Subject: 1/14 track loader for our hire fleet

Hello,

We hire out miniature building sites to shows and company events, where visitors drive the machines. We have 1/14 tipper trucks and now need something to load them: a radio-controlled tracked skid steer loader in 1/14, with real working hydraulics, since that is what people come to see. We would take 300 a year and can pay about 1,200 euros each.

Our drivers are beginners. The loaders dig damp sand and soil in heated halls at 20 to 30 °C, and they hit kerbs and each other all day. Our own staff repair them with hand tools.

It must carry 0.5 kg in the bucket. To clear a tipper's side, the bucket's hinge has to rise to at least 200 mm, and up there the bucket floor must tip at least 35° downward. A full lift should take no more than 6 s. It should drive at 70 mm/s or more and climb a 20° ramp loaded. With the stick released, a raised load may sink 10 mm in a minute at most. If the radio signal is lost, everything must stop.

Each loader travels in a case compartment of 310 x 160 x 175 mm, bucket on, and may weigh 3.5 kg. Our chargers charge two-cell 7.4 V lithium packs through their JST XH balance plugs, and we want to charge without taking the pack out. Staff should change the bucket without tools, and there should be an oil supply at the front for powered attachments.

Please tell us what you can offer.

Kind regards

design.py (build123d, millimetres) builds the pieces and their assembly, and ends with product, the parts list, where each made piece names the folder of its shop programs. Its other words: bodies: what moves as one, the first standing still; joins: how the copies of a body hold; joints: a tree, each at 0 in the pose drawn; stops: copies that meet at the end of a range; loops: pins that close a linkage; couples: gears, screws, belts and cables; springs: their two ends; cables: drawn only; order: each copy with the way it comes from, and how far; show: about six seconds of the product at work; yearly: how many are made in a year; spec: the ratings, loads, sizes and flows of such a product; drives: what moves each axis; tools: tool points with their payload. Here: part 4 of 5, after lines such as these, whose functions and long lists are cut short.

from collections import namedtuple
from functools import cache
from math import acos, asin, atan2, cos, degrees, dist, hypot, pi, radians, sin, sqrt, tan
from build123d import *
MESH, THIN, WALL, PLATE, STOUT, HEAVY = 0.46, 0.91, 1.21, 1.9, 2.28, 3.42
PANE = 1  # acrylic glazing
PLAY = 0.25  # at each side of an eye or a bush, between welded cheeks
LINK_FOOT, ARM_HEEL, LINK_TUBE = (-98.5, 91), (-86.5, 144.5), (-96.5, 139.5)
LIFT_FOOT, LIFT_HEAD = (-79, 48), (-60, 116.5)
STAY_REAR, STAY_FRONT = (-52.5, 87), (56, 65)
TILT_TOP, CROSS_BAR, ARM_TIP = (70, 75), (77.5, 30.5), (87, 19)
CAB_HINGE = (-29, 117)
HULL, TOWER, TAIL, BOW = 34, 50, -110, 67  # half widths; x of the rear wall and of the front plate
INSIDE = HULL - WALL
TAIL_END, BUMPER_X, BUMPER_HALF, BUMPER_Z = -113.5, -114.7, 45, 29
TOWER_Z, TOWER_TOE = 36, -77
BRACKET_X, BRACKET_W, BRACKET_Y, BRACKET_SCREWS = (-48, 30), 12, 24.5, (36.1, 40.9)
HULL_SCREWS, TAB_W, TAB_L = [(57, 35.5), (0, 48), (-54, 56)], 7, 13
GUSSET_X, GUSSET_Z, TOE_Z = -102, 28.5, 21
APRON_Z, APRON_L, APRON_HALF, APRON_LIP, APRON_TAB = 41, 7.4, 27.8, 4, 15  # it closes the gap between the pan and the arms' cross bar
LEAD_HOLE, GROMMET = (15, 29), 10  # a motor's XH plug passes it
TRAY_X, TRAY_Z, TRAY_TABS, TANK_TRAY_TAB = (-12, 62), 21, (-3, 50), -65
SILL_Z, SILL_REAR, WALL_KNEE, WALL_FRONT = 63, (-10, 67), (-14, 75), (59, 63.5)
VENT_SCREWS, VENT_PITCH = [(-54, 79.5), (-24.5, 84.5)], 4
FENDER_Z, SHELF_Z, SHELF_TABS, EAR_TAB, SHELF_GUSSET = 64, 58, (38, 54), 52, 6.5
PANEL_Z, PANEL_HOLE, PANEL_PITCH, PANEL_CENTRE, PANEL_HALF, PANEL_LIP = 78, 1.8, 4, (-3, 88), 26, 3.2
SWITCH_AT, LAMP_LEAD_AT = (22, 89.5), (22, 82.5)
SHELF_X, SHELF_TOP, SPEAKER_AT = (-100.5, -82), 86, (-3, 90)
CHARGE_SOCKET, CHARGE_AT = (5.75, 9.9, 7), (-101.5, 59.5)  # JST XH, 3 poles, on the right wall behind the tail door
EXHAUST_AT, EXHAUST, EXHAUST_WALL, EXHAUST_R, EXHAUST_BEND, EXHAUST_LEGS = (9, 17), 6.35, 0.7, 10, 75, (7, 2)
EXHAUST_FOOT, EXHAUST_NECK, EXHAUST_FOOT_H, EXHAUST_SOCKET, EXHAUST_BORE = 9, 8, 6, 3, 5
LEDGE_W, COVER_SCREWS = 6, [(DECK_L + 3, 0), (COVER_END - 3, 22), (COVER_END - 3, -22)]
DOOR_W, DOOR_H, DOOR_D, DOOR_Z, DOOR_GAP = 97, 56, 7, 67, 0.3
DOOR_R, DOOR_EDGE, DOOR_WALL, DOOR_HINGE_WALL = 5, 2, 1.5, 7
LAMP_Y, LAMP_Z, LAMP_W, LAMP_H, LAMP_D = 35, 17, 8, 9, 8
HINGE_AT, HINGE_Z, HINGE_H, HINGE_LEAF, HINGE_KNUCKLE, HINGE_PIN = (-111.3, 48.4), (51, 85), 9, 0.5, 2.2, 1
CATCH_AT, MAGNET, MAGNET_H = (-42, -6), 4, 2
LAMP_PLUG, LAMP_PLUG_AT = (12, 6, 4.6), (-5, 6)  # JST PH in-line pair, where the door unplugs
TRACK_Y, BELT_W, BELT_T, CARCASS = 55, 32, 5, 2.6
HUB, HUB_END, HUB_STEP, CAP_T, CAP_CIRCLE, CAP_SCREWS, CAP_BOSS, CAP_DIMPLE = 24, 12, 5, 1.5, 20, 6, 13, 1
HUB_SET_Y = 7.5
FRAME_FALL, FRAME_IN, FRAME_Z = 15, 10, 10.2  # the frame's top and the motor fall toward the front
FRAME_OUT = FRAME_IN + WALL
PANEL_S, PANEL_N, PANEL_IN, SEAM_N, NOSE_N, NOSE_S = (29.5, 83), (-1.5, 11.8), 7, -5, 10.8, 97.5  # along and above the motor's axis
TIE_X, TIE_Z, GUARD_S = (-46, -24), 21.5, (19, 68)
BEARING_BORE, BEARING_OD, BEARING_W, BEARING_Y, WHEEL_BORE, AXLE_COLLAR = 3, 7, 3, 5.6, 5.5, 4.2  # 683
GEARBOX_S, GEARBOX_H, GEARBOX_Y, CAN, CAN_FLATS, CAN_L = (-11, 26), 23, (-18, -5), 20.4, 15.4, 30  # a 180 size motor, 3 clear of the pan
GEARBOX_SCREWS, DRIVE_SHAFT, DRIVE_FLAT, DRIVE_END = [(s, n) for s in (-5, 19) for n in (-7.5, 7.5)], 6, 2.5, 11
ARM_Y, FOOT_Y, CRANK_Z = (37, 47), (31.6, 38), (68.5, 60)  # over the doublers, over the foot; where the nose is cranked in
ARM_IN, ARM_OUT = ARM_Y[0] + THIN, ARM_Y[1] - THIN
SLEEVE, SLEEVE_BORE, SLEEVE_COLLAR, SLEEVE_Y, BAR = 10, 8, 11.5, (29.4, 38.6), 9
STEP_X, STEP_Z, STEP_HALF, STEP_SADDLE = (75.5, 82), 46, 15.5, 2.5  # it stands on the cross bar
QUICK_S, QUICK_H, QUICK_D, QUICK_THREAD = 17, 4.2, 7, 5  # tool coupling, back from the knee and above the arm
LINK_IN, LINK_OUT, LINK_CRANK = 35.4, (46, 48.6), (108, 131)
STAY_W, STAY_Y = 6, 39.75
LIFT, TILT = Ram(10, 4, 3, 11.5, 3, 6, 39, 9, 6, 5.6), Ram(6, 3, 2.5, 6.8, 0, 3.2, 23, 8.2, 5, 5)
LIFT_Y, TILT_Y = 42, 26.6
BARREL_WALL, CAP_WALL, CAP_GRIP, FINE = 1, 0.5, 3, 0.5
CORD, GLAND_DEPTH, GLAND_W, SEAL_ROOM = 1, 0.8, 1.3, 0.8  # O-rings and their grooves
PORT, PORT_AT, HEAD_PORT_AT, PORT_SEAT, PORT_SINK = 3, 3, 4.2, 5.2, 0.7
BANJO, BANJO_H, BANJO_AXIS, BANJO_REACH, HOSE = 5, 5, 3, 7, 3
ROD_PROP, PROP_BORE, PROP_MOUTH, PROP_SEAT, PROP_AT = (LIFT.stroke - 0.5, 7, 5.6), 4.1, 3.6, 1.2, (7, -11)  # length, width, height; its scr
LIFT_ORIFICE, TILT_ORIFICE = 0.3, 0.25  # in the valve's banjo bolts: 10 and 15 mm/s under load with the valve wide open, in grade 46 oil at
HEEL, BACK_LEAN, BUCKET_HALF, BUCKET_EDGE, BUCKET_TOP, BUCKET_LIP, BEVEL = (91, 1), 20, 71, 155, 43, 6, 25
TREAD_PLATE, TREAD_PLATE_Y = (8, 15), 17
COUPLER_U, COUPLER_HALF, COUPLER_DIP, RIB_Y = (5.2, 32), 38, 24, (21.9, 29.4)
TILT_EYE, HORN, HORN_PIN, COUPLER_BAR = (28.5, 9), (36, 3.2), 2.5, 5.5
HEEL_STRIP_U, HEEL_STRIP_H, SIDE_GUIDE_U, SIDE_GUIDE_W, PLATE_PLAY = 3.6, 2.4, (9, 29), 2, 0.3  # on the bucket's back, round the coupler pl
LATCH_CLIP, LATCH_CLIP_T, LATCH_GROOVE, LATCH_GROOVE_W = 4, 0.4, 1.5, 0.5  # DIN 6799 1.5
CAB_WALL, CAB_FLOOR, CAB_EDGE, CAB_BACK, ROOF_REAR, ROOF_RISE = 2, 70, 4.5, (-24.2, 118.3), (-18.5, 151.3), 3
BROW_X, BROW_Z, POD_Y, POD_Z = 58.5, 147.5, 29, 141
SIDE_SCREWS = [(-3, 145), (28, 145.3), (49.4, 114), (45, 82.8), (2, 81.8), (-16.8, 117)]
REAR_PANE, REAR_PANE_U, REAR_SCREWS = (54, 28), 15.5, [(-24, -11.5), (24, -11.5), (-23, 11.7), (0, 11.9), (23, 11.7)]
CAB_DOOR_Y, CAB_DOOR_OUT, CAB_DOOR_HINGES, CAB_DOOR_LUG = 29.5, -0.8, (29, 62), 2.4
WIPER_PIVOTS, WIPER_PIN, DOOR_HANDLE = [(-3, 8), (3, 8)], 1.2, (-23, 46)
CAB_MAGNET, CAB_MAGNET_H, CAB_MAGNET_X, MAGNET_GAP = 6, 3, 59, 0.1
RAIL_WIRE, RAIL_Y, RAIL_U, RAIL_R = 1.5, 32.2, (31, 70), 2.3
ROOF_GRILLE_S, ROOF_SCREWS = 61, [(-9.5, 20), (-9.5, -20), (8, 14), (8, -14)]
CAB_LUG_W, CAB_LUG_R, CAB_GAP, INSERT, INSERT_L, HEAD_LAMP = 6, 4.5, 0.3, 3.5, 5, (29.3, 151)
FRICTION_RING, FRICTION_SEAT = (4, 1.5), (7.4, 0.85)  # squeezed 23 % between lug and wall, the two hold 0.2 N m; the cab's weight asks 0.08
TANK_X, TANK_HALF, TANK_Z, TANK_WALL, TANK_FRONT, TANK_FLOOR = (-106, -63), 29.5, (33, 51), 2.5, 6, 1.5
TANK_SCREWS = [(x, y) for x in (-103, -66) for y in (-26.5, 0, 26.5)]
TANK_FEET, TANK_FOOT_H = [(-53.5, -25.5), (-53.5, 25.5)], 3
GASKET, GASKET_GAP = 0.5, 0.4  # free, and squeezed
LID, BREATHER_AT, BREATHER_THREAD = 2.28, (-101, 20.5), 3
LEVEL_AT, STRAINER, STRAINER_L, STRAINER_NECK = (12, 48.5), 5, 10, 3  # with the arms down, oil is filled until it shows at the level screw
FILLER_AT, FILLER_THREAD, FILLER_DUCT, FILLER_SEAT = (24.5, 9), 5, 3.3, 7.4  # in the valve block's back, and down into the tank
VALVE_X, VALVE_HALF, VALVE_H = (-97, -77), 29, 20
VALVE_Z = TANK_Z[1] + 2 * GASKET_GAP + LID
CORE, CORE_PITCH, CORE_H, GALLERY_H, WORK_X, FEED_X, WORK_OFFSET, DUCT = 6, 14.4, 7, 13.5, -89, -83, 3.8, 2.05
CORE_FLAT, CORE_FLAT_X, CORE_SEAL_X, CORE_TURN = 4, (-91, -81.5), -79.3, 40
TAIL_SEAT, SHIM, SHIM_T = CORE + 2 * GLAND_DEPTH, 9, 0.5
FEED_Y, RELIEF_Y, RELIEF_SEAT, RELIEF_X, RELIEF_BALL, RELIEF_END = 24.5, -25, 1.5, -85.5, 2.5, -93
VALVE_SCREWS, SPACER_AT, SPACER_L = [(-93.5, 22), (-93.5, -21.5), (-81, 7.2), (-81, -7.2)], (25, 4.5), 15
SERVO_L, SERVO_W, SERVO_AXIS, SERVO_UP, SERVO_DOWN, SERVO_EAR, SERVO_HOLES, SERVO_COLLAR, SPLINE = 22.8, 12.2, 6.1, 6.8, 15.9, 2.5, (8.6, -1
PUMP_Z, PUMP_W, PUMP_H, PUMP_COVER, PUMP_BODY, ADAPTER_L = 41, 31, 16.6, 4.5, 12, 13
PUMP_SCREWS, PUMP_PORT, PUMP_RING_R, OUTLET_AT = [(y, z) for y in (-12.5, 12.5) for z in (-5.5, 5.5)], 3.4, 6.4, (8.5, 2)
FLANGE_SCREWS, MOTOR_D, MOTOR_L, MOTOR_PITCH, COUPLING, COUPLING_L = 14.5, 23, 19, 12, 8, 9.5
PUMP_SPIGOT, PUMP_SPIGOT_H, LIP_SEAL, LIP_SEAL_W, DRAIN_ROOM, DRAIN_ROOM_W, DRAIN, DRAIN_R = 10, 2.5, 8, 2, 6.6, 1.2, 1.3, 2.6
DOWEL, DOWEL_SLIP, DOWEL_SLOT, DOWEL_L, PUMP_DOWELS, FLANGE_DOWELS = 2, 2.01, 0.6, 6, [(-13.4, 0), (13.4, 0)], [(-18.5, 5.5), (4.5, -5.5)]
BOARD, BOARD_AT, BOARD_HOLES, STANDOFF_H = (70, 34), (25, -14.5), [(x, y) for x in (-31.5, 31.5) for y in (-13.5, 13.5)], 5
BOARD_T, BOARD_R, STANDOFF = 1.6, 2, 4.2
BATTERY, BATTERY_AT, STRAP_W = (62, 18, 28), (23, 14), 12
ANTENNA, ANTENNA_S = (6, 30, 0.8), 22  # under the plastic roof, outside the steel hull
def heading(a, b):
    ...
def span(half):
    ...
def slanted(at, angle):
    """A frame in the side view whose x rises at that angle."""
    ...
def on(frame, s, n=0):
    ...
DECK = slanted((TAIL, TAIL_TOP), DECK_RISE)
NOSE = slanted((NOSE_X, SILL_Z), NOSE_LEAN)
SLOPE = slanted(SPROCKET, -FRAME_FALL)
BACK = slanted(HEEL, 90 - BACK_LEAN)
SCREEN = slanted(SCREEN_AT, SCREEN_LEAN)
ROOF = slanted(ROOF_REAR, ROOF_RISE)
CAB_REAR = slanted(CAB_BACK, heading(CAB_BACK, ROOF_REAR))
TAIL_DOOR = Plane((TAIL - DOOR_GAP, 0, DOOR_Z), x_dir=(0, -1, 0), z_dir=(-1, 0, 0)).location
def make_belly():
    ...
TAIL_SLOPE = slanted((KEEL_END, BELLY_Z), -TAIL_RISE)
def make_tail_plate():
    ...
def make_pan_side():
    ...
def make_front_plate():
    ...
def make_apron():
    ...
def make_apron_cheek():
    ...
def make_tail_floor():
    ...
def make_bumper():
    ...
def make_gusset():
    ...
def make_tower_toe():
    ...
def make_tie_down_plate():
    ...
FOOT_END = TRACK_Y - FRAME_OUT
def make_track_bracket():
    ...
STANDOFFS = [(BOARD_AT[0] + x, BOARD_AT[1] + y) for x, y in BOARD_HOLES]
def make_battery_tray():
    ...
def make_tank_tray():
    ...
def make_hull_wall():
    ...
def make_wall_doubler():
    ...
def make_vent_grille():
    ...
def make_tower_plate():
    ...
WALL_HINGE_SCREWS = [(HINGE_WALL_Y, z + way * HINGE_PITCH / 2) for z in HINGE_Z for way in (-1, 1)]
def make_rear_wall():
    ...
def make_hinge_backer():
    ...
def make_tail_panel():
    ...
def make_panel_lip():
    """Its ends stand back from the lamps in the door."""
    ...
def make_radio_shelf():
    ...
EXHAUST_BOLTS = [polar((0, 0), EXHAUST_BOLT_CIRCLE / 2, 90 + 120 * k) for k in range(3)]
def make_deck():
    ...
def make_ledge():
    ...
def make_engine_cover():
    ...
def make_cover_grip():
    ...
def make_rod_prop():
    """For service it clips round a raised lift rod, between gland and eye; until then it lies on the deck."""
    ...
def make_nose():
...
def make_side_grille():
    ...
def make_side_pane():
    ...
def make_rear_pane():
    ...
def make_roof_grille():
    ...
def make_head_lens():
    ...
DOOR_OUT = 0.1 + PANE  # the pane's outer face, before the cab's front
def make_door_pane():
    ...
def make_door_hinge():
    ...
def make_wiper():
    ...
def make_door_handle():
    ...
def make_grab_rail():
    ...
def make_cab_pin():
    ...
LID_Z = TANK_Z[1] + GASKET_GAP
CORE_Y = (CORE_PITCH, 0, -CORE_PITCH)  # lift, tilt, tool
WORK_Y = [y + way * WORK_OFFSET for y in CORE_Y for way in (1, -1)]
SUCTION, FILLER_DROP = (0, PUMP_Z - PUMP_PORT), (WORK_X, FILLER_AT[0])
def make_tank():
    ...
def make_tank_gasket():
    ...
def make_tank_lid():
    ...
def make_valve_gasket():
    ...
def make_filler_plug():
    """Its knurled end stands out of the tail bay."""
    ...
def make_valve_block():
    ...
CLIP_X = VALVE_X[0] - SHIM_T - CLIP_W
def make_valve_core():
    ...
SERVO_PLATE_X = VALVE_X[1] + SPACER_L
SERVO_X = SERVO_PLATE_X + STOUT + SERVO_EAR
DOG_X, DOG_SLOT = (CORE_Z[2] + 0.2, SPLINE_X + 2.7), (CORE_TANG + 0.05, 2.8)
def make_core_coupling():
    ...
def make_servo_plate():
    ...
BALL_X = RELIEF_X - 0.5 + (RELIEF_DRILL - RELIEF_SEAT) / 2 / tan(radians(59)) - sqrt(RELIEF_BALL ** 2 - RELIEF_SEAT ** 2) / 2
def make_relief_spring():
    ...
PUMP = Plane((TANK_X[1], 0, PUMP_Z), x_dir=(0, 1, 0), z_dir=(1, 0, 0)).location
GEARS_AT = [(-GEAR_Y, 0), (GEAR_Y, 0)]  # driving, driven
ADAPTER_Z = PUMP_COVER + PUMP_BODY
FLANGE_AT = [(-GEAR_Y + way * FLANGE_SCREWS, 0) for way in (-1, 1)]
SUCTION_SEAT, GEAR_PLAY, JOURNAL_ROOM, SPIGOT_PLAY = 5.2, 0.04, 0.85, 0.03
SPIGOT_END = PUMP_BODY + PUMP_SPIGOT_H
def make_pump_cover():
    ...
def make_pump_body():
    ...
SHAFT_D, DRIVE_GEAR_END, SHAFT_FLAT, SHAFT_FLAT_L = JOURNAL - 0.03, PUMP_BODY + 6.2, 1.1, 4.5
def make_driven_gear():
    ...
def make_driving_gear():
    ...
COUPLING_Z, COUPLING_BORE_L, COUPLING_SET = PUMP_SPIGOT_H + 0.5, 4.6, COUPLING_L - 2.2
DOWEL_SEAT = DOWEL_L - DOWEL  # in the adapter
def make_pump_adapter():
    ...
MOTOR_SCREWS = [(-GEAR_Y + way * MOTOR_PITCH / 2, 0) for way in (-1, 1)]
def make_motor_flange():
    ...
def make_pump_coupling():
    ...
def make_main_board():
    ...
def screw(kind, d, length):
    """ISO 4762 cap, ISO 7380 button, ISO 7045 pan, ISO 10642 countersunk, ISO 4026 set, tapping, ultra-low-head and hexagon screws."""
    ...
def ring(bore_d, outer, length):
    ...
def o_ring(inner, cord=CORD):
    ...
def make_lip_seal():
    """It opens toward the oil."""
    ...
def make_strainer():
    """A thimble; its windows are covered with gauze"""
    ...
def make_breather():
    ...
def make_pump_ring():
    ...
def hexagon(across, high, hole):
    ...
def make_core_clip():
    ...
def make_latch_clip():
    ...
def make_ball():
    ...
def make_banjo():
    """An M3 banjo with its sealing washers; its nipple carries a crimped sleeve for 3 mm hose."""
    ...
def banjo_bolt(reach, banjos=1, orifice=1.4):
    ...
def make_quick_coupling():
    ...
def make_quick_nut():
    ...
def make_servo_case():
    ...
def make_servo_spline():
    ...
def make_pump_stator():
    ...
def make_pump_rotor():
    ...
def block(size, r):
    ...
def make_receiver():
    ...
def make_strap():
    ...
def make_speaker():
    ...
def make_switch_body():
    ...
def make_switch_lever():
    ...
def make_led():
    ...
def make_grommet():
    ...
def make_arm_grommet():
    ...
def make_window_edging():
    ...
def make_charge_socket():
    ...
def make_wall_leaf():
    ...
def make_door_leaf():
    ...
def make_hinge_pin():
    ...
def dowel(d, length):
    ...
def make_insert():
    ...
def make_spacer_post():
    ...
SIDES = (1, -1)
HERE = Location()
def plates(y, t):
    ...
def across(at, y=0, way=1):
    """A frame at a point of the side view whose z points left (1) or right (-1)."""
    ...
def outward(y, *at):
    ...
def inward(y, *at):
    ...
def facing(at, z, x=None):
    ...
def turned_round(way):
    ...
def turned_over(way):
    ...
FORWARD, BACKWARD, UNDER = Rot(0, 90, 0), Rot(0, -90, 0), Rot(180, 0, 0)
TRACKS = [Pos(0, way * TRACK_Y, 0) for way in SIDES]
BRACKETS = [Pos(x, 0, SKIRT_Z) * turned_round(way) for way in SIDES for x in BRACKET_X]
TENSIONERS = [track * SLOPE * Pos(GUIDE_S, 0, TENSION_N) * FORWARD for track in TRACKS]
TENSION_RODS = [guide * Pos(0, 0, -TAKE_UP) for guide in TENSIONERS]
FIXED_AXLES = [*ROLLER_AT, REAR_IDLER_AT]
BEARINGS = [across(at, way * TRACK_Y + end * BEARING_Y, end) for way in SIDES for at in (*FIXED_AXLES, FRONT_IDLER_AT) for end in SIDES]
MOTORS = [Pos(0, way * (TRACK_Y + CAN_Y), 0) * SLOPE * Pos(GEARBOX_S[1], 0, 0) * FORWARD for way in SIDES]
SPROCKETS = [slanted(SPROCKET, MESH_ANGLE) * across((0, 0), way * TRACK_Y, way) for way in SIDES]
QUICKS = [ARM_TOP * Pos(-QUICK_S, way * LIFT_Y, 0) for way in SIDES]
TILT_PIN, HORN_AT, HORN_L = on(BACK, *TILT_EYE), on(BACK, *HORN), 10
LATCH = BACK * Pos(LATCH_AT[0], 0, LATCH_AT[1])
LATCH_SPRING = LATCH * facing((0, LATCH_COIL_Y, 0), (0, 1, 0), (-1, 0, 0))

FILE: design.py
LIFTS = [Pos(0, way * LIFT_Y, 0) * slanted(LIFT_FOOT, heading(LIFT_FOOT, LIFT_HEAD) - 90) for way in SIDES]
TILTS = [Pos(0, way * TILT_Y, 0) * slanted(TILT_TOP, heading(TILT_TOP, TILT_PIN) - 90) for way in SIDES]
TILT_OUT = dist(TILT_TOP, TILT_PIN) - closed(TILT)
LIFT_GLANDS = [ram * Pos(0, 0, gland_z(LIFT)) for ram in LIFTS]
TILT_GLANDS = [ram * Pos(0, 0, gland_z(TILT)) * Rot(0, 0, 90 * way) for ram, way in zip(TILTS, SIDES)]
LIFT_PISTONS = [ram * Pos(0, 0, LIFT.floor) for ram in LIFTS]
TILT_PISTONS = [ram * Pos(0, 0, TILT.floor + TILT_OUT) for ram in TILTS]


def port(frame, ram, z, turn):
    """A banjo's seat; at no turn its nipple points to the rod's end."""
    return frame * Pos(PORT_SINK - cap_r(ram), 0, z) * BACKWARD * Rot(0, 0, turn)


LIFT_FOOT_PORTS = [port(ram, LIFT, foot_port_z(LIFT), 0) for ram in LIFTS]
LIFT_HEAD_PORTS = [port(gland, LIFT, HEAD_PORT_AT, 180) for gland in LIFT_GLANDS]
TILT_FOOT_PORTS = [port(ram, TILT, foot_port_z(TILT), 180 - 45 * way) for ram, way in zip(TILTS, SIDES)]
TILT_HEAD_PORTS = [port(gland, TILT, HEAD_PORT_AT, 180) for gland in TILT_GLANDS]

VALVE = Pos(0, 0, VALVE_Z)
CORES = [VALVE * Pos(0, y, CORE_H) * FORWARD for y in CORE_Y]
SERVOS = [core * Pos(0, 0, SERVO_X) * UNDER for core in CORES]
FILLER_PORT, LEVEL_PORT = VALVE * Pos(VALVE_X[0], *FILLER_AT) * BACKWARD, Pos(TANK_X[0], *LEVEL_AT) * BACKWARD
RELIEF = VALVE * Pos(0, RELIEF_Y, GALLERY_H) * FORWARD
WORK_PORTS = [VALVE * Pos(VALVE_X[0], y, GALLERY_H) * BACKWARD * Rot(0, 0, turn) for y, turn in zip(WORK_Y, (45, 45, 45, 45, 45, -30))]
SECOND_PORTS = [seat * Pos(0, 0, BANJO_H) * Rot(0, 0, -90) for seat in WORK_PORTS[:4]]  # stacked, for the right cylinders
FEED_PORTS = [PUMP * Pos(PUMP_W / 2, OUTLET_AT[1], PUMP_COVER + OUTLET_AT[0]) * FORWARD * Rot(0, 0, 180), VALVE * Pos(VALVE_X[1], FEED_Y, GALLERY_H) * FORWARD * Rot(0, 0, 180)]
GEARS = [PUMP * Pos(*at, PUMP_COVER + GEAR_PLAY / 2) for at in GEARS_AT]
PUMP_COUPLING = PUMP * Pos(*GEARS_AT[0], ADAPTER_Z + COUPLING_Z)
FLANGE = PUMP * Pos(0, 0, ADAPTER_Z + ADAPTER_L)
PUMP_MOTOR = FLANGE * Pos(*GEARS_AT[0], LID)
BOARD_Z = TRAY_Z + STANDOFF_H
PACK = Pos(*BATTERY_AT, TRAY_Z + WALL)
RECEIVER = Pos(sum(SHELF_X) / 2, -2, SHELF_TOP)
CEILING = ROOF * Pos(ANTENNA_S, 0, -CAB_WALL - ANTENNA[2])
CONTROLLER_SIZE, CONTROLLER_AT = (26, 14, 5), (-28, 41)
CONTROLLER = across(CONTROLLER_AT, -INSIDE)
SWITCH = Pos(TAIL + WALL, *SWITCH_AT) * BACKWARD * Rot(0, 0, 90)
TAIL_LAMPS = [TAIL_DOOR * Pos(-way * LAMP_Y, LAMP_Z, DOOR_D - DOOR_WALL) for way in SIDES]
TAIL_LEDS = [lamp * Pos(0, 0, 2 - LAMP_D) for lamp in TAIL_LAMPS]
HEAD_LEDS = [Pos(BROW_X - 5.6, way * HEAD_LAMP[0], HEAD_LAMP[1]) * FORWARD * Rot(0, 0, 90) for way in SIDES]
HINGES = [Pos(*HINGE_AT, z) for z in HINGE_Z]
CHARGER = Pos(CHARGE_AT[0], CHARGE_SOCKET[0] / 2 - INSIDE, CHARGE_AT[1]) * BACKWARD * Rot(0, 0, 90)
DOOR_PLUG = TAIL_DOOR * Pos(*LAMP_PLUG_AT, DOOR_D - DOOR_WALL - LAMP_PLUG[2])

if __name__ == "__main__":
    assembly = Compound(children=[
        HERE * make_belly(),  # Belly-1
        TAIL_SLOPE * make_tail_plate(),  # Tail plate-1
        *[at * make_pan_side() for at in plates(INSIDE, WALL)],  # Pan side
        Pos(BOW - WALL, 0, 0) * make_front_plate(),  # Front plate-1
        Pos(BOW, 0, APRON_Z) * make_apron(),  # Apron-1
        *[Pos(BOW, 0, APRON_Z) * at * make_apron_cheek() for at in plates(APRON_HALF, THIN)],  # Apron cheek
        Pos(0, 0, TOWER_Z) * make_tail_floor(),  # Tail floor-1
        Pos(BUMPER_X, 0, 0) * make_bumper(),  # Bumper-1
        *[Pos(GUSSET_X, 0, 0) * turned_round(way) * make_gusset() for way in SIDES],  # Gusset
        *[Pos(TOWER_TOE - WALL / 2, 0, 0) * turned_round(way) * make_tower_toe() for way in SIDES],  # Tower toe
        *[at * make_tie_down_plate() for at in plates(TOWER - WALL, WALL)],  # Tie down plate
        *[at * make_track_bracket() for at in BRACKETS],  # Track bracket
        Pos(0, 0, TRAY_Z) * make_battery_tray(),  # Battery tray-1
        Pos(0, 0, TANK_Z[0]) * make_tank_tray(),  # Tank tray-1
        *[at * make_grommet() for at in outward(INSIDE, LEAD_HOLE)],  # Grommet

        *[at * make_hull_wall() for at in plates(INSIDE, WALL)],  # Hull wall
        *[at * make_wall_doubler() for at in plates(HULL, THIN)],  # Wall doubler
        *[at * make_tower_plate() for at in plates(TOWER - WALL, WALL)],  # Tower plate
        Pos(TAIL, 0, 0) * make_rear_wall(),  # Rear wall-1
        Pos(TAIL + WALL, 0, 0) * make_hinge_backer(),  # Hinge backer-1
        Pos(TAIL, 0, 0) * make_tail_panel(),  # Tail panel-1
        Pos(TAIL, 0, PANEL_Z) * make_panel_lip(),  # Panel lip-1
        Pos(0, 0, SHELF_TOP) * make_radio_shelf(),  # Radio shelf-1
        DECK * make_deck(),  # Deck-1
        *[DECK * Pos(s, 0, -THIN) * make_ledge() for s, _ in COVER_SCREWS[:2]],  # Ledge
        NOSE * make_nose(),  # Nose-1
        Pos(0, 0, SILL_Z) * make_sill(),  # Sill-1
        *[Pos(0, 0, FENDER_Z) * turned_over(way) * make_fender() for way in SIDES],  # Fender
        *[Pos(0, 0, SHELF_Z + WALL / 2) * turned_over(way) * make_link_shelf() for way in SIDES],  # Link shelf
        *[Pos(x, 0, 0) * turned_round(way) * make_shelf_gusset() for way in SIDES for x in (EAR_X[0] + THIN / 2, EAR_X[1] - THIN)],  # Shelf gusset
        *[at * make_outer_ear() for at in plates(STAY_EARS[1], PLATE)],  # Outer ear
        *[at * make_inner_ear() for at in plates(STAY_EARS[0], HEAVY)],  # Inner ear
        *[at * Pos(x, 0, z) * make_hull_tab() for at in plates(INSIDE - HEAVY, HEAVY) for x, z in HULL_SCREWS],  # Hull tab
        *[at * make_pivot_boss() for at in outward(TOWER, LINK_FOOT, LIFT_FOOT) + outward(LINK_OUT[1], ARM_HEEL)],  # Pivot boss
        *[at * make_pivot_nut() for at in inward(INSIDE, LINK_FOOT, LIFT_FOOT) + inward(LINK_IN, ARM_HEEL)],  # Pivot nut
        *[at * screw("pan", 2, 4) for at in outward(HULL, *HULL_SCREWS)],  # Hull screw
        *[at * make_vent_grille() for at in plates(HULL + THIN, MESH)],  # Vent grille
        *[at * screw("hex", 1.6, 2.5) for at in outward(HULL + THIN + MESH, *VENT_SCREWS)],  # Vent bolt
        *[at * make_window_edging() for at in plates(INSIDE, WALL)],  # Window edging
        DECK * make_engine_cover(),  # Engine cover-1
        DECK * Pos(*COVER_SCREWS[0], 0) * make_cover_grip(),  # Cover grip-1
        DECK * Pos(*COVER_SCREWS[0], PLATE) * screw("pan", 2, 5),  # Grip screw-1
        *[DECK * Pos(*at, 0) * screw("pan", 2, 3) for at in COVER_SCREWS[1:]],  # Cover screw
        DECK * Pos(*PROP_AT, 0) * make_rod_prop(),  # Rod prop-1
        DECK * Pos(*PROP_AT, PROP_SEAT) * screw("pan", 2, 3),  # Prop screw-1
        DECK * Pos(*EXHAUST_AT, 0) * make_exhaust_foot(),  # Exhaust foot-1
        DECK * Pos(*EXHAUST_AT, EXHAUST_FOOT_H - EXHAUST_SOCKET) * make_exhaust_pipe(),  # Exhaust pipe-1
        *[DECK * Pos(*EXHAUST_AT, 0) * Pos(*at, 0) * screw("hex", 1.6, 4) for at in EXHAUST_BOLTS],  # Exhaust bolt

        TAIL_DOOR * make_tail_door(),  # Tail door-1
        TAIL_DOOR * Pos(0, 0, DOOR_D) * make_tail_grille(),  # Tail grille-1
        *[at * make_tail_lens() for at in TAIL_LAMPS],  # Tail lens
        *[at * make_lamp_housing() for at in TAIL_LAMPS],  # Lamp housing
        *[at * make_led() for at in TAIL_LEDS],  # Tail lamp
        *[TAIL_DOOR * Pos(*at, DOOR_D + MESH) * screw("tapping", 1.4, 5) for at in DOOR_LAMP_SCREWS],  # Lamp screw
        TAIL_DOOR * Pos(-CATCH_AT[0], CATCH_AT[1], 0) * ring(0, MAGNET, MAGNET_H),  # Door magnet-1
        DOOR_PLUG * block(LAMP_PLUG, 0.4),  # Lamp plug-1
        *[at * make_wall_leaf() for at in HINGES],  # Wall leaf
        *[at * make_door_leaf() for at in HINGES],  # Door leaf
        *[at * Pos(0, 0, HINGE_H / 2) * make_hinge_pin() for at in HINGES],  # Hinge pin
        *[Pos(TAIL - HINGE_LEAF, *at) * BACKWARD * screw("hex", 1.6, 4) for at in WALL_HINGE_SCREWS],  # Wall leaf bolt
        *[TAIL_DOOR * Pos(*at) * UNDER * Pos(0, 0, HINGE_LEAF) * screw("hex", 1.6, 2.5) for at in DOOR_HINGE_SCREWS],  # Door leaf bolt

        TRACKS[0] * make_left_frame_shell(),  # Left frame shell-1
        TRACKS[1] * make_right_frame_shell(),  # Right frame shell-1
        *[at * make_frame_plate() for at in plates(FOOT_END, WALL)],  # Frame plate
        *[at * make_frame_nose() for at in TRACKS],  # Frame nose
        *[at * SLOPE * Pos(PANEL_S[1], 0, 0) * make_bulkhead() for at in TRACKS],  # Bulkhead
        *[at * Pos(0, 0, TIE_Z - WALL / 2) * turned_over(way) * make_frame_tie() for at, way in zip(TRACKS, SIDES)],  # Frame tie
        *[at * make_motor_plate() for at in plates(TRACK_Y + GEARBOX_Y[1], WALL)],  # Motor plate
        *[SLOPE * Pos(0, way * (TRACK_Y - FRAME_IN + 0.5), PANEL_N[1]) * make_motor_guard() for way in SIDES],  # Motor guard
        *[at * make_frame_foot() for at in BRACKETS],  # Frame foot
        *[at * Pos(0, y, -PLATE) * UNDER * screw("button", 2.5, 5) for at in BRACKETS for y in BRACKET_SCREWS],  # Bracket screw
        *[track * at * Pos(0, 0, MESH / 2) * turned_over(way) * make_frame_cover() for track, way in zip(TRACKS, SIDES) for at in cover_places(way)],  # Frame cover
        *[track * at * screw("hex", 1.6, 2.5) for track, way in zip(TRACKS, SIDES) for at in cover_bolts(way)],  # Cover bolt
        *[at * make_tension_guide() for at in TENSIONERS],  # Tension guide
        *[at * make_tension_rod() for at in TENSION_RODS],  # Tension rod
        *[at * UNDER * screw("pan", 2.5, 4) for at in TENSION_RODS],  # Tension screw
        *[at * Pos(0, 0, TENSION_ROD_L - RECOIL_L) * make_recoil_spring() for at in TENSION_RODS],  # Recoil spring
        *[at * SLOPE * make_yoke() for at in TRACKS],  # Yoke
        *[at * make_idler_pin() for at in outward(TRACK_Y, FRONT_IDLER_AT)],  # Idler pin
        *[at * make_roller() for at in outward(TRACK_Y, *ROLLER_AT)],  # Roller
        *[at * make_idler() for at in outward(TRACK_Y, REAR_IDLER_AT, FRONT_IDLER_AT)],  # Idler

        *[at * make_axle() for at in outward(TRACK_Y, *FIXED_AXLES)],  # Axle
        *[at * ring(BEARING_BORE, 4.3, BEARING_W) for at in BEARINGS],  # Inner ring
        *[at * ring(4.6, BEARING_OD, BEARING_W) for at in BEARINGS],  # Outer ring
        *[at * screw("cap", 2, 4) for at in outward(TRACK_Y + FRAME_OUT, *FIXED_AXLES)],  # Outer axle screw
        *[at * screw("low", 2, 4) for at in inward(FOOT_END, *FIXED_AXLES)],  # Inner axle screw
        *[Pos(0, way * (TRACK_Y + GEARBOX_Y[1]), 0) * SLOPE * turned_over(way) * make_gearbox() for way in SIDES],  # Gearbox
        *[at * make_motor_can() for at in MOTORS],  # Track motor
        *[at * Pos(0, 0, CAN_L - 1.5) * make_motor_end() for at in MOTORS],  # Motor end
        *[at * make_drive_shaft() for at in SPROCKETS],  # Drive shaft
        *[at * screw("button", 2.5, 5) for at in outward(TRACK_Y + GEARBOX_Y[1] + WALL, *[on(SLOPE, *p) for p in GEARBOX_SCREWS])],  # Gearbox screw
        *[at * make_sprocket() for at in SPROCKETS],  # Sprocket
        *[at * Pos(DRIVE_FLAT + 6, 0, HUB_SET_Y) * FORWARD * screw("set", 3, 6) for at in SPROCKETS],  # Sprocket set screw
        *[at * Pos(0, 0, HUB_END) * make_hub_cap() for at in SPROCKETS],  # Hub cap
        *[at * Pos(*p, HUB_END + CAP_T) * screw("cap", 1.6, 4) for at in SPROCKETS for p in CAP_HOLES],  # Cap screw
        *[at * make_track_belt() for at in TRACKS],  # Track belt
        *[track * at * make_cord_band() for track in TRACKS for at in BANDS],  # Cord band

        *[at * make_link_inner_plate() for at in plates(LINK_IN, THIN)],  # Link inner plate
        HERE * make_left_link_plate(),  # Left link plate-1
        HERE * make_right_link_plate(),  # Right link plate-1
        HERE * make_left_link_back(),  # Left link back-1
        HERE * make_right_link_back(),  # Right link back-1
        *[at * make_foot_bush() for at in outward(FOOT_BUSH_Y[0], LINK_FOOT)],  # Foot bush
        across(LINK_TUBE) * make_link_tube(),  # Link tube-1
        *[at * slanted(STAY_REAR, heading(STAY_REAR, STAY_FRONT)) * make_control_link() for at in plates(STAY_Y, PLATE)],  # Control link
        *[at * make_long_pin() for at in outward(HULL + LONG_PIN, LINK_FOOT, LIFT_FOOT)],  # Long pin
        *[at * make_tip_pin() for at in outward(RIB_Y[0] + TIP_PIN, ARM_TIP)],  # Tip pin
        *[at * make_heel_pin() for at in outward(LINK_IN + WALL + HEEL_PIN, ARM_HEEL) + inward(TILT_PIN_Y, TILT_TOP)],  # Heel pin
        *[at * make_arm_pin() for at in outward(ARM_Y[1], LIFT_HEAD)],  # Arm pin
        *[at * make_link_pin() for at in outward(ARM_Y[1], STAY_REAR)],  # Link pin
        *[at * make_ear_pin() for at in outward(STAY_EARS[1] + PLATE, STAY_FRONT)],  # Ear pin
        *[at * make_eye_pin() for at in outward(RIB_Y[1] + PLATE, TILT_PIN)],  # Eye pin
        *[at * make_link_spacer() for at in outward(STAY_Y + PLATE + PLAY, STAY_REAR)],  # Link spacer

        HERE * make_left_arm_plate(),  # Left arm plate-1
        HERE * make_right_arm_plate(),  # Right arm plate-1
        HERE * make_left_arm_top(),  # Left arm top-1
        HERE * make_right_arm_top(),  # Right arm top-1
        HERE * make_left_arm_bottom(),  # Left arm bottom-1
        HERE * make_right_arm_bottom(),  # Right arm bottom-1
        HERE * make_left_arm_nose(),  # Left arm nose-1
        HERE * make_right_arm_nose(),  # Right arm nose-1
        *[at * make_arm_outer_plate() for at in plates(ARM_OUT - THIN, THIN)],  # Arm outer plate
        *[at * make_arm_doubler() for at in plates(ARM_OUT, THIN)],  # Arm doubler
        *[at * make_inner_doubler() for at in plates(ARM_Y[0], THIN)],  # Inner doubler
        *[at * make_arm_grommet() for at in plates(ARM_IN, THIN)],  # Arm grommet
        *[at * make_heel_bush() for at in outward(HEEL_BUSH_Y[0], ARM_HEEL)],  # Heel bush
        *[at * make_tip_bush() for at in outward(TIP_BUSH_Y[0], ARM_TIP)],  # Tip bush
        *[at * make_tilt_boss() for at in outward(TILT_BOSS_Y[0], TILT_TOP)],  # Tilt boss
        *[at * make_foot_sleeve() for at in outward(SLEEVE_Y[0], CROSS_BAR)],  # Foot sleeve
        *[at * make_eye_bush() for at in inward(ARM_OUT, LIFT_HEAD, STAY_REAR)],  # Eye bush
        *[at * make_eye_nut() for at in outward(ARM_IN, LIFT_HEAD)],  # Eye nut
        *[at * make_link_nut() for at in outward(ARM_IN, STAY_REAR)],  # Link nut
        across(CROSS_BAR) * make_cross_bar(),  # Cross bar-1
        *[at * screw("cap", 3, 8) for at in outward(SLEEVE_Y[0] + SLEEVE_FLOOR, CROSS_BAR)],  # Cross bar screw
        HERE * make_step(),  # Step-1
        *[Pos(x, 0, STEP_Z) * make_step_rail() for x in STEP_RAILS],  # Step rail
        *[at * make_arm_handle() for at in HANDLES],  # Arm handle
        *[at * make_coupling_lug() for at in QUICKS],  # Coupling lug
        *[at * Pos(0, 0, QUICK_H) * FORWARD * make_quick_coupling() for at in QUICKS],  # Tool coupling
        *[at * Pos(-WALL, 0, QUICK_H) * BACKWARD * make_quick_nut() for at in QUICKS],  # Coupling nut

        *[at * make_lift_base() for at in LIFTS],  # Lift base
        *[at * Pos(0, 0, barrel_z(LIFT)) * make_lift_barrel() for at in LIFTS],  # Lift barrel
        *[at * make_lift_gland() for at in LIFT_GLANDS],  # Lift gland
        *[at * Pos(0, 0, GLAND_W / 2) * o_ring(8.5) for at in LIFT_GLANDS],  # Lift gland seal
        *[at * Pos(0, 0, rod_seal_z(LIFT)) * o_ring(LIFT.rod) for at in LIFT_GLANDS],  # Lift rod seal
        *[at * make_lift_piston() for at in LIFT_PISTONS],  # Lift piston
        *[at * Pos(0, 0, piston_seal_z(LIFT)) * o_ring(LIFT.bore - 2 * CORD) for at in LIFT_PISTONS],  # Lift piston seal
        *[at * Pos(0, 0, LIFT.piston) * make_lift_rod() for at in LIFT_PISTONS],  # Lift rod
        *[at * Pos(0, 0, closed(LIFT)) * make_lift_eye() for at in LIFTS],  # Lift eye
        *[at * make_tilt_base() for at in TILTS],  # Tilt base
        *[at * Pos(0, 0, barrel_z(TILT)) * make_tilt_barrel() for at in TILTS],  # Tilt barrel
        *[at * make_tilt_gland() for at in TILT_GLANDS],  # Tilt gland
        *[at * Pos(0, 0, GLAND_W / 2) * o_ring(4.5) for at in TILT_GLANDS],  # Tilt gland seal
        *[at * Pos(0, 0, rod_seal_z(TILT)) * o_ring(TILT.rod) for at in TILT_GLANDS],  # Tilt rod seal
        *[at * make_tilt_piston() for at in TILT_PISTONS],  # Tilt piston
        *[at * Pos(0, 0, piston_seal_z(TILT)) * o_ring(4.2) for at in TILT_PISTONS],  # Tilt piston seal
        *[at * Pos(0, 0, TILT.piston) * make_tilt_rod() for at in TILT_PISTONS],  # Tilt rod
        *[at * Pos(0, 0, closed(TILT) + TILT_OUT) * make_tilt_eye() for at in TILTS],  # Tilt eye
        *[at * make_banjo() for at in LIFT_FOOT_PORTS + LIFT_HEAD_PORTS + TILT_FOOT_PORTS + TILT_HEAD_PORTS + FEED_PORTS + WORK_PORTS + SECOND_PORTS],  # Banjo
        *[at * Pos(0, 0, BANJO_H) * banjo_bolt(3) for at in LIFT_FOOT_PORTS + LIFT_HEAD_PORTS + TILT_FOOT_PORTS + FEED_PORTS + WORK_PORTS[4:]],  # Banjo bolt
        *[at * Pos(0, 0, BANJO_H) * banjo_bolt(3, 2, LIFT_ORIFICE) for at in SECOND_PORTS[:2]],  # Double banjo bolt
        *[at * Pos(0, 0, BANJO_H) * banjo_bolt(3, 2, TILT_ORIFICE) for at in SECOND_PORTS[2:]],  # Tilt banjo bolt
        *[at * Pos(0, 0, BANJO_H) * banjo_bolt(2) for at in TILT_HEAD_PORTS],  # Short banjo bolt

        BACK * make_coupler_plate(),  # Coupler plate-1
        *[BACK * at * make_inner_rib() for at in plates(RIB_Y[0], PLATE)],  # Inner rib
        *[BACK * at * make_outer_rib() for at in plates(RIB_Y[1], PLATE)],  # Outer rib
        across(ARM_TIP) * make_coupler_bar(),  # Coupler bar-1
        *[at * dowel(HORN_PIN, HORN_L) for at in inward(RIB_Y[1] + PLATE, HORN_AT)],  # Horn pin
        *[at * make_rib_tube() for at in outward(RIB_Y[0] + PLATE, ARM_TIP)],  # Rib tube
        LATCH * across((0, 0)) * make_latch_rod(),  # Latch rod-1
        *[LATCH * Pos(0, way * TILT_Y, 0) * make_latch_pawl() for way in SIDES],  # Latch pawl
        LATCH * make_latch_lever(),  # Latch lever-1
        LATCH_SPRING * make_latch_spring(),  # Latch spring-1
        *[LATCH * at * make_latch_clip() for at in outward(LATCH_CLIP_Y + (LATCH_GROOVE_W - LATCH_CLIP_T) / 2, (0, 0))],  # Latch clip
        HERE * make_bucket_shell(),  # Bucket shell-1
        *[at * make_bucket_side() for at in plates(BUCKET_HALF - WALL, WALL)],  # Bucket side
        *[at * make_side_cutter() for at in plates(BUCKET_HALF, THIN)],  # Side cutter
        *[BACK * Pos(0, way * TILT_Y, 0) * make_bucket_hook() for way in SIDES],  # Bucket hook
        BACK * Pos(HEEL_STRIP_U, 0, 0) * make_heel_strip(),  # Heel strip-1
        *[BACK * Pos(0, way * (COUPLER_HALF + PLATE_PLAY + SIDE_GUIDE_W / 2), 0) * make_side_guide() for way in SIDES],  # Side guide
        *[Pos(BUCKET_CORNER[0] + TREAD_PLATE[0] / 2, way * TREAD_PLATE_Y, BUCKET_TOP) * make_tread_plate() for way in SIDES],  # Tread plate

        HERE * make_cab(),  # Cab-1
        HERE * make_seat(),  # Seat-1
        *[at * make_insert() for at in outward(CAB_INSERT_Y, CAB_HINGE)],  # Cab insert
        *[at * o_ring(*FRICTION_RING) for at in outward((CAB_INSERT_Y + INSIDE) / 2, CAB_HINGE)],  # Friction ring
        *[at * make_cab_pin() for at in outward(CAB_INSERT_Y + CAB_PIN, CAB_HINGE)],  # Cab pin
        Pos(CAB_MAGNET_X, 0, SILL_Z + MAGNET_GAP) * ring(0, CAB_MAGNET, CAB_MAGNET_H),  # Cab magnet-1
        *[at * make_side_pane() for at in plates(HULL - PANE, PANE)],  # Side pane
        *[at * make_side_grille() for at in plates(HULL, MESH)],  # Side grille
        *[at * screw("tapping", 1.4, 5) for at in outward(HULL + MESH, *SIDE_SCREWS)],  # Window screw
        CAB_REAR * Pos(REAR_PANE_U, 0, 0) * make_rear_pane(),  # Rear pane-1
        *[CAB_REAR * Pos(REAR_PANE_U + u, y, PANE) * screw("tapping", 1.4, 4) for y, u in REAR_SCREWS],  # Rear pane screw
        ROOF * Pos(ROOF_GRILLE_S, 0, 0) * make_roof_grille(),  # Roof grille-1
        *[ROOF * Pos(ROOF_GRILLE_S + s, y, MESH) * screw("tapping", 1.4, 4) for s, y in ROOF_SCREWS],  # Roof screw
        *[at * make_led() for at in HEAD_LEDS],  # Head lamp
        *[Pos(BROW_X + PANE / 2, 0, 0) * turned_round(way) * make_head_lens() for way in SIDES],  # Head lens
        *[SCREEN * facing((0, way * RAIL_Y, RAIL_U[0]), (1, 0, 0), (0, 0, 1)) * make_grab_rail() for way in SIDES],  # Grab rail
        SCREEN * make_door_pane(),  # Door pane-1
        SCREEN * make_door_hinge(),  # Door hinge-1
        SCREEN * make_wiper(),  # Wiper-1
        *[SCREEN * on_screen(*at, DOOR_OUT + MESH) * screw("pan", WIPER_PIN, 1.6) for at in WIPER_PIVOTS],  # Wiper screw
        SCREEN * on_screen(*DOOR_HANDLE, DOOR_OUT) * make_door_handle(),  # Door handle-1
        *[SCREEN * on_screen(*DOOR_HANDLE, out) * ring(0, MAGNET, MAGNET_H) for out in (-MAGNET_H, DOOR_OUT - PANE)],  # Catch magnet
        *[SCREEN * Pos(CAB_DOOR_OUT, CAB_DOOR_Y, u - 4) * dowel(1, 8) for u in CAB_DOOR_HINGES],  # Door pin

        HERE * make_tank(),  # Tank-1
        *[Pos(*at, TANK_Z[0] + TANK_FOOT_H) * screw("cap", 2.5, 6) for at in TANK_FEET],  # Tank screw
        Pos(0, 0, LID_Z - GASKET_GAP / 2) * make_tank_gasket(),  # Tank gasket-1
        Pos(0, 0, LID_Z) * make_tank_lid(),  # Tank lid-1
        *[Pos(*at, LID_Z + LID) * screw("sunk", 2, 6) for at in TANK_SCREWS],  # Lid screw
        Pos(*BREATHER_AT, LID_Z + LID) * make_breather(),  # Breather-1
        Pos(TANK_X[1] - TANK_FRONT, *SUCTION) * BACKWARD * make_strainer(),  # Strainer-1
        LEVEL_PORT * ring(2.7, 6, SHIM_T),  # Level washer-1
        LEVEL_PORT * Pos(0, 0, SHIM_T) * screw("pan", 2.5, 4),  # Level screw-1
        FILLER_PORT * make_filler_plug(),  # Filler plug-1
        FILLER_PORT * Pos(0, 0, -SEAL_ROOM / 2) * o_ring(FILLER_THREAD),  # Filler seal-1
        Pos(0, 0, VALVE_Z - GASKET_GAP / 2) * make_valve_gasket(),  # Valve gasket-1
        VALVE * make_valve_block(),  # Valve block-1
        *[Pos(*at, LID_Z) * UNDER * screw("cap", 2.5, 6) for at in VALVE_SCREWS],  # Valve screw
        *[VALVE * Pos(WORK_X, y, VALVE_H) * screw("set", 2.5, 3) for y in WORK_Y],  # Duct plug
        *[VALVE * at * screw("set", 4, 3) for at in outward(VALVE_HALF, (FEED_X, GALLERY_H))],  # Gallery plug
        *[at * make_valve_core() for at in CORES],  # Valve core
        *[at * Pos(0, 0, CORE_SEAL_X) * o_ring(4.2) for at in CORES],  # Core seal
        *[at * Pos(0, 0, VALVE_X[0] + GLAND_W / 2) * o_ring(CORE) for at in CORES],  # Tail seal
        *[at * Pos(0, 0, VALVE_X[0] - SHIM_T) * ring(CORE + 0.05, SHIM, SHIM_T) for at in CORES],  # Core shim
        *[at * Pos(0, 0, CLIP_X + 0.05) * make_core_clip() for at in CORES],  # Core clip
        *[at * Pos(0, 0, DOG_X[0]) * make_core_coupling() for at in CORES],  # Core coupling
        *[at * make_servo_case() for at in SERVOS],  # Servo
        *[at * Pos(0, 0, SERVO_UP + SERVO_COLLAR - 2) * make_servo_spline() for at in SERVOS],  # Servo spline
        *[at * Pos(x, 0, 0) * UNDER * screw("cap", 2, 5) for at in SERVOS for x in SERVO_HOLES],  # Servo screw
        VALVE * Pos(SERVO_PLATE_X, 0, 0) * make_servo_plate(),  # Servo plate-1
        *[VALVE * Pos(VALVE_X[1], way * SPACER_AT[0], SPACER_AT[1]) * FORWARD * make_spacer_post() for way in SIDES],  # Spacer post
        *[VALVE * Pos(SERVO_PLATE_X + STOUT, way * SPACER_AT[0], SPACER_AT[1]) * FORWARD * screw("cap", 2.5, 6) for way in SIDES],  # Post screw
        RELIEF * Pos(0, 0, BALL_X) * make_ball(),  # Relief ball-1
        RELIEF * Pos(0, 0, RELIEF_END) * make_relief_spring(),  # Relief spring-1
        RELIEF * Pos(0, 0, RELIEF_END - 8) * UNDER * screw("set", 4, 8),  # Relief screw-1
        RELIEF * Pos(0, 0, VALVE_X[0] - 2) * hexagon(7, 2, 4),  # Relief nut-1
        PUMP * Pos(0, -PUMP_PORT, SEAL_ROOM / 2) * o_ring(3),  # Suction seal-1
        PUMP * make_pump_cover(),  # Pump cover-1
        PUMP * Pos(0, 0, PUMP_COVER + SEAL_ROOM / 2) * make_pump_ring(),  # Pump seal-1
        PUMP * Pos(0, 0, PUMP_COVER) * make_pump_body(),  # Pump body-1
        GEARS[0] * make_driving_gear(),  # Driving gear-1
        GEARS[1] * make_driven_gear(),  # Driven gear-1
        PUMP * Pos(*GEARS_AT[0], PUMP_COVER + SPIGOT_END - LIP_SEAL_W) * make_lip_seal(),  # Shaft seal-1
        *[PUMP * Pos(*at, PUMP_COVER - DOWEL_L / 2) * dowel(DOWEL, DOWEL_L) for at in PUMP_DOWELS],  # Pump dowel
        *[FLANGE * Pos(*at, -DOWEL_SEAT) * dowel(DOWEL, DOWEL_L) for at in FLANGE_DOWELS],  # Flange dowel
        PUMP * Pos(0, 0, ADAPTER_Z) * make_pump_adapter(),  # Pump adapter-1
        *[PUMP * Pos(*at, ADAPTER_Z + 5) * screw("cap", 2.5, 25) for at in PUMP_SCREWS],  # Pump screw
        PUMP_COUPLING * make_pump_coupling(),  # Pump coupling-1
        PUMP_COUPLING * across((0, COUPLING_SET), SHAFT_FLAT + 3) * screw("set", 2.5, 3),  # Coupling set screw-1
        FLANGE * make_motor_flange(),  # Motor flange-1
        *[FLANGE * Pos(*at, LID) * screw("cap", 2.5, 6) for at in FLANGE_AT],  # Flange screw
        *[FLANGE * Pos(*at, 0) * UNDER * screw("sunk", 2, 5) for at in MOTOR_SCREWS],  # Pump motor screw
        PUMP_MOTOR * make_pump_stator(),  # Pump stator-1
        PUMP_MOTOR * make_pump_rotor(),  # Pump rotor-1

        *[Pos(*at, TRAY_Z) * ring(2.5, STANDOFF, STANDOFF_H) for at in STANDOFFS],  # Standoff
        Pos(*BOARD_AT, BOARD_Z) * make_main_board(),  # Main board-1
        *[Pos(*at, BOARD_Z + BOARD_T) * screw("button", 2.5, 5) for at in STANDOFFS],  # Board screw
        PACK * block(BATTERY, 2),  # Battery-1
        PACK * make_strap(),  # Battery strap-1
        CHARGER * make_charge_socket(),  # Charge socket-1
        CONTROLLER * block(CONTROLLER_SIZE, 1.5),  # Pump controller-1
        RECEIVER * make_receiver(),  # Receiver-1
        CEILING * block(ANTENNA, 0.2),  # Antenna-1
        Pos(TAIL + WALL, *SPEAKER_AT) * BACKWARD * make_speaker(),  # Speaker-1
        SWITCH * make_switch_body(),  # Main switch-1
        SWITCH * Pos(0, 1, 0) * make_switch_lever(),  # Switch lever-1
    ])


# ======== The product
def c(name, *numbers):
    return [f"{name}-{k}" for k in numbers or (1,)]


def run(name, count, block=0):
    """So many copies in a row: the first block of them, the second, and so on."""
    return c(name, *range(block * count + 1, (block + 1) * count + 1))


def ones(*names, k=1):
    return [f"{name}-{k}" for name in names]


def pairs(*names):
    return [copy for name in names for copy in run(name, 2)]


def made(material, finish, *names):
    return {name: {"folder": name.lower().replace(" ", "_"), "material": material, "finish": finish} for name in names}


def bought(what, *names, **words):
    return {name: {"bought": what, **words} for name in names}

PITCH = {1.6: 0.35, 2: 0.4, 2.5: 0.45, 3: 0.5, 4: 0.7, 5: 0.8}


def thread(male, d, start, end, pitch=None):
    point = lambda p: list(p) if isinstance(p, tuple) else [0, 0, p]
    return {"male": male, "d": d, "pitch": pitch or PITCH[d], "from": point(start), "to": point(end)}


def xyz(at, y=0):
    return [at[0], y, at[1]]


def spot(frame, *at):
    return list((frame * Pos(*at or (0, 0, 0))).position)


def way_of(frame, along=(0, 0, 1)):
    return list((frame * Pos(*along)).position - frame.position)


BLACK, WHITE, STEEL, STAINLESS, BRASS, ALLOY = "black paint", "white paint", "steel DC01", "stainless steel 303", "brass C360", "aluminium 6061-T6"
TURNING = "free-cutting steel 11SMnPb30"
HANDS = ("Left", "Right")
handed = lambda *names: [f"{hand} {name}" for name in names for hand in HANDS]
GEAR_MOTOR = "worm gear motor 7.4 V 45 rpm 0.6 N m, 3 A stalled, 6 mm D shaft"
OUTRUNNER = "brushless outrunner motor 2311, 1100 rpm/V, 7.4 V 6 A, 3 mm shaft"
SERVO, SLIDE_SWITCH = "hobby servo micro 13 g metal gears 0.18 N m", "slide switch SPDT, 8.6 x 4.4, 2 mm travel, lever 3"
QUICK = "miniature hydraulic quick coupling M5, self-sealing, with hose nut"
DOUBLE_BOLT = {"material": STAINLESS, "finish": "stainless steel", "threads": [thread(True, PORT, -2 * BANJO_H + 1, -2 * BANJO_H - 3)]}

PIECES = {
    **made(STEEL, BLACK, "Belly", "Tail plate", "Pan side", "Front plate", "Apron", "Tail floor", "Bumper", "Gusset", "Tower toe", "Tie down plate", "Track bracket", "Battery tray", "Tank tray", "Vent grille", "Engine cover",
           "Cover grip", "Tail grille", *handed("frame shell"), "Frame plate", "Frame nose", "Bulkhead", "Frame tie", "Motor plate", "Motor guard", "Frame foot", "Frame cover", "Yoke", "Control link",
           "Coupler plate", "Inner rib", "Outer rib", "Heel strip", "Side guide", "Bucket shell", "Bucket side", "Side cutter", "Bucket hook", "Tread plate",
           "Side grille", "Roof grille", "Servo plate", "Apron cheek", "Step", "Step rail"),
    **made(STEEL, "blackened steel", "Latch pawl", "Latch lever"),
    **made(STEEL, WHITE, "Hull wall", "Wall doubler", "Tower plate", "Rear wall", "Hinge backer", "Tail panel", "Panel lip", "Radio shelf", "Deck", "Ledge", "Nose", "Sill", "Fender", "Link shelf", "Shelf gusset",
           "Outer ear", "Inner ear", "Hull tab", "Link inner plate", *handed("link plate", "link back", "arm plate", "arm top", "arm bottom", "arm nose"), "Arm outer plate", "Arm doubler", "Inner doubler", "Coupling lug"),
    **made("mild steel S235", WHITE, "Pivot boss", "Pivot nut", "Foot bush", "Link tube", "Heel bush", "Tip bush", "Tilt boss", "Foot sleeve", "Eye bush", "Eye nut", "Link nut", "Arm handle"),
    **made("mild steel S235", BLACK, "Tension guide", "Tension rod", "Cross bar", "Coupler bar", "Rib tube", "Grab rail"),
    **made(TURNING, "blackened steel", "Long pin", "Tip pin", "Heel pin", "Arm pin", "Link pin", "Ear pin", "Eye pin", "Cab pin", "Axle", "Idler pin"),
    **made(STAINLESS, "stainless steel", "Roller", "Idler", "Lift rod", "Tilt rod", "Valve core", "Pump coupling", "Latch rod"),
    **made("stainless steel 420", "stainless steel", "Driving gear", "Driven gear"),
    **made("stainless steel 304", "stainless steel", "Exhaust foot", "Exhaust pipe", "Lift barrel", "Tilt barrel", "Wiper"),
    **made("spring steel", "steel", "Recoil spring", "Latch spring", "Relief spring"),
    **made(BRASS, "brass", "Link spacer", "Lift base", "Lift gland", "Lift piston", "Lift eye", "Tilt base", "Tilt gland", "Tilt piston", "Tilt eye", "Filler plug", "Valve block",
           "Core coupling", "Pump cover", "Pump body"),
    **made(ALLOY, BLACK, "Sprocket", "Hub cap"),
    **made(ALLOY, "aluminium", "Tank", "Pump adapter"),
    **made(ALLOY, "#d8381e paint", "Tail door"),
    **made("aluminium 5052-H32", "aluminium", "Tank lid", "Motor flange"),
    **made("rubber NBR", "black rubber", "Tank gasket", "Valve gasket"),
    **made("rubber NR", "black rubber", "Track belt"),
    **made("PA12", "#383b40 paint", "Cab"),
    **made("PA12", "#a9acb0 paint", "Seat"),
    **made("PA12", "black plastic", "Lamp housing", "Door hinge"),
    **made("PA12", "red plastic", "Rod prop"),
    **made("PA12", "#c4c6c8 paint", "Door handle"),
    **made("acrylic", "#e4e6ea plastic", "Head lens"),
    **made("acrylic", "#b01414 plastic", "Tail lens"),
    **made("acrylic", "clear", "Side pane", "Rear pane", "Door pane"),
    **made("FR4", "green", "Main board"),

    **bought("ISO7045 M2x3", "Cover screw", "Prop screw", finish="blackened steel"),
    **bought("ISO7045 M2x4", "Hull screw", finish="blackened steel"),
    **bought("ultra-low-head socket screw M2 x 4, head 4 x 0.5", "Inner axle screw", material="steel C45", finish="blackened steel", threads=[thread(True, 2, 0, -4)]),
    **bought("miniature pan head screw M1.2 x 1.6", "Wiper screw", material=STAINLESS, finish="stainless steel"),
    **bought("ISO7045 M2x5", "Grip screw", finish="blackened steel"),
    **bought("ISO7380 M2.5x5", "Bracket screw", finish="blackened steel"),
    **bought("ISO7380 M2.5x5", "Gearbox screw", "Board screw"),
    **bought("ISO4762 M1.6x4", "Cap screw", finish="stainless steel"),
    **bought("ISO4762 M2x4", "Outer axle screw", finish="blackened steel"),
    **bought("ISO4762 M2x5", "Servo screw"),
    **bought("ISO7045 M2.5x4", "Tension screw", "Level screw"),
    **bought("NYLON M2.5", "Level washer"),
    **bought("ISO4762 M2.5x6", "Valve screw", "Post screw", "Flange screw", "Tank screw"),
    **bought("ISO4762 M2.5x25", "Pump screw"),
    **bought("ISO4762 M3x8", "Cross bar screw", finish="blackened steel"),
    **bought("ISO10642 M2x5", "Pump motor screw"),
    **bought("ISO10642 M2x6", "Lid screw"),
    **bought("ISO4026 M2.5x3", "Duct plug", "Coupling set screw"),
    **bought("ISO4026 M4x3", "Gallery plug"),
    **bought("ISO4026 M3x6", "Sprocket set screw", finish="blackened steel"),
    **bought("ISO4026 M4x8", "Relief screw"),
    **bought("ISO4035 M4", "Relief nut"),
    **bought("TAPPING 1.4x4", "Rear pane screw", "Roof screw", finish="blackened steel"),
    **bought("TAPPING 1.4x5", "Window screw", "Lamp screw", finish="blackened steel"),
    **bought("model hexagon bolt M1.6 x 2.5, 2.5 across flats", "Vent bolt", "Cover bolt", "Door leaf bolt", material="steel C45", finish="blackened steel",
             threads=[thread(True, 1.6, 0, -2.5)]),
    **bought("model hexagon bolt M1.6 x 4, 2.5 across flats", "Wall leaf bolt", "Exhaust bolt", material="steel C45", finish="blackened steel", threads=[thread(True, 1.6, 0, -4)]),
    **bought("male-female hexagon standoff M2.5 x 15 + 4, brass", "Spacer post", material=BRASS, finish="brass", threads=[thread(True, 2.5, 0, -4), thread(False, 2.5, SPACER_L, SPACER_L - 6)]),
    **bought("STANDOFF M2.5x5", "Standoff"),
    **bought("INSERT M2.5x5", "Cab insert"),
    **bought("ISO2338 2.5x10", "Horn pin", finish="blackened steel"),
    **bought("ISO2338 1x8", "Door pin"),
    **bought("ISO2338 2x6", "Pump dowel", "Flange dowel"),
    **bought("DIN6799 4", "Core clip"),
    **bought("DIN6799 1.5", "Latch clip", finish="blackened steel"),
    **bought("BALL 2.5", "Relief ball"),
    **bought("BEARING 683", "Inner ring", "Outer ring"),
    **bought("MAGNET 4x2", "Door magnet", "Catch magnet"),
    **bought("MAGNET 6x3", "Cab magnet"),
    **bought("LED 3", "Tail lamp", finish="red plastic"),
    **bought("LED 3", "Head lamp", finish="white plastic"),
    **bought("ORING 3x1", "Tilt rod seal", "Suction seal", material="rubber NBR"),
    **bought("rotary shaft lip seal 3 x 8 x 2, nbr", "Shaft seal", material="rubber NBR", finish="black rubber"),
    **bought("ORING 4x1", "Lift rod seal", material="rubber NBR"),
    **bought("ORING 4.2x1", "Tilt piston seal", "Core seal", material="rubber NBR"),
    **bought("ORING 4.5x1", "Tilt gland seal", material="rubber NBR"),
    **bought("ORING 4x1.5", "Friction ring", material="rubber NBR"),
    **bought("ORING 5x1", "Filler seal", material="rubber NBR"),
    **bought("ORING 6x1", "Tail seal", material="rubber NBR"),
    **bought("shim washer 6 x 9 x 0.5", "Core shim", material="stainless steel 304", finish="stainless steel"),
    **bought("ORING 8x1", "Lift piston seal", material="rubber NBR"),
    **bought("ORING 8.5x1", "Lift gland seal", material="rubber NBR"),
    **bought("nitrile O-ring 17 x 1, laid oval", "Pump seal", material="rubber NBR", finish="black rubber"),
    **bought("split rubber grommet with a pierced skin, for a 10 mm hole in 1.2 sheet", "Grommet", material="rubber", finish="black rubber"),
    **bought("rubber edging strip, U section for 1 mm sheet, cut to length", "Arm grommet", "Window edging", material="rubber NBR", finish="black rubber"),
    **bought("endless aramid cord band 5 x 0.4, 342 round, dipped for rubber", "Cord band", material="fabric", finish="yellow fabric"),
    **bought("sintered brass breather M3", "Breather", material=BRASS, finish="brass", threads=[thread(True, BREATHER_THREAD, 0, -3)]),
    **bought("thimble suction strainer 5 x 10, 0.1 gauze, 3 mm neck", "Strainer", material=BRASS, finish="brass"),
    **bought("balance lead extension, JST XH 3 poles, 3 A: its socket", "Charge socket", material="PA6", finish="white plastic"),
    **bought("JST PH in-line plug and socket, 2 poles, 2 A", "Lamp plug", material="PA6", finish="white plastic"),
    **bought("banjo M3 with sealing washers and sleeve, for 3 mm hose", "Banjo", material=BRASS, finish="nickel"),
    **bought(f"double banjo bolt M3 x 13 with {LIFT_ORIFICE} restrictor", "Double banjo bolt", **DOUBLE_BOLT),
    **bought(f"double banjo bolt M3 x 13 with {TILT_ORIFICE} restrictor", "Tilt banjo bolt", **DOUBLE_BOLT),
    **bought("banjo bolt M3 x 8", "Banjo bolt", material=STAINLESS, finish="stainless steel", threads=[thread(True, PORT, -BANJO_H + 1, -BANJO_H - 3)]),
    **bought("banjo bolt M3 x 7", "Short banjo bolt", material=STAINLESS, finish="stainless steel", threads=[thread(True, PORT, -BANJO_H + 1, -BANJO_H - 2)]),
    **bought(QUICK, "Tool coupling", material=BRASS, finish="nickel", threads=[thread(True, QUICK_THREAD, 0, -WALL - 5, FINE)]),
    **bought("knurled hose nut M5 x 0.5 for the quick coupling", "Coupling nut", material=BRASS, finish="nickel", threads=[thread(False, QUICK_THREAD, 0, 5.5, FINE)]),
    **bought("miniature brass hinge 9, wall leaf", "Wall leaf", material="brass C260", finish="brass"),
    **bought("miniature brass hinge 9, door leaf", "Door leaf", material="brass C260", finish="brass"),
    **bought("miniature brass hinge 9, loose pin", "Hinge pin", material="brass C260", finish="brass"),
    **bought(GEAR_MOTOR, "Gearbox", material="zinc", finish="#8d9092 paint", grams=52, threads=[thread(False, 2.5, (s, 0, n), (s, -5, n)) for s, n in GEARBOX_SCREWS]),
    **bought(GEAR_MOTOR, "Track motor", material="mild steel S235", finish="zinc steel", grams=38),
    **bought(GEAR_MOTOR, "Motor end", material="PA6", finish="black plastic", grams=2),
    **bought(GEAR_MOTOR, "Drive shaft", material="steel C45", finish="steel", grams=8),
    **bought(OUTRUNNER, "Pump stator", material=ALLOY, finish=BLACK, grams=15,
             threads=[thread(False, 2, (x, 0, 0), (x, 0, 3.5)) for x in span(MOTOR_PITCH / 2)]),
    **bought(OUTRUNNER, "Pump rotor", material="mild steel S235", finish="#c8501e paint", grams=13),
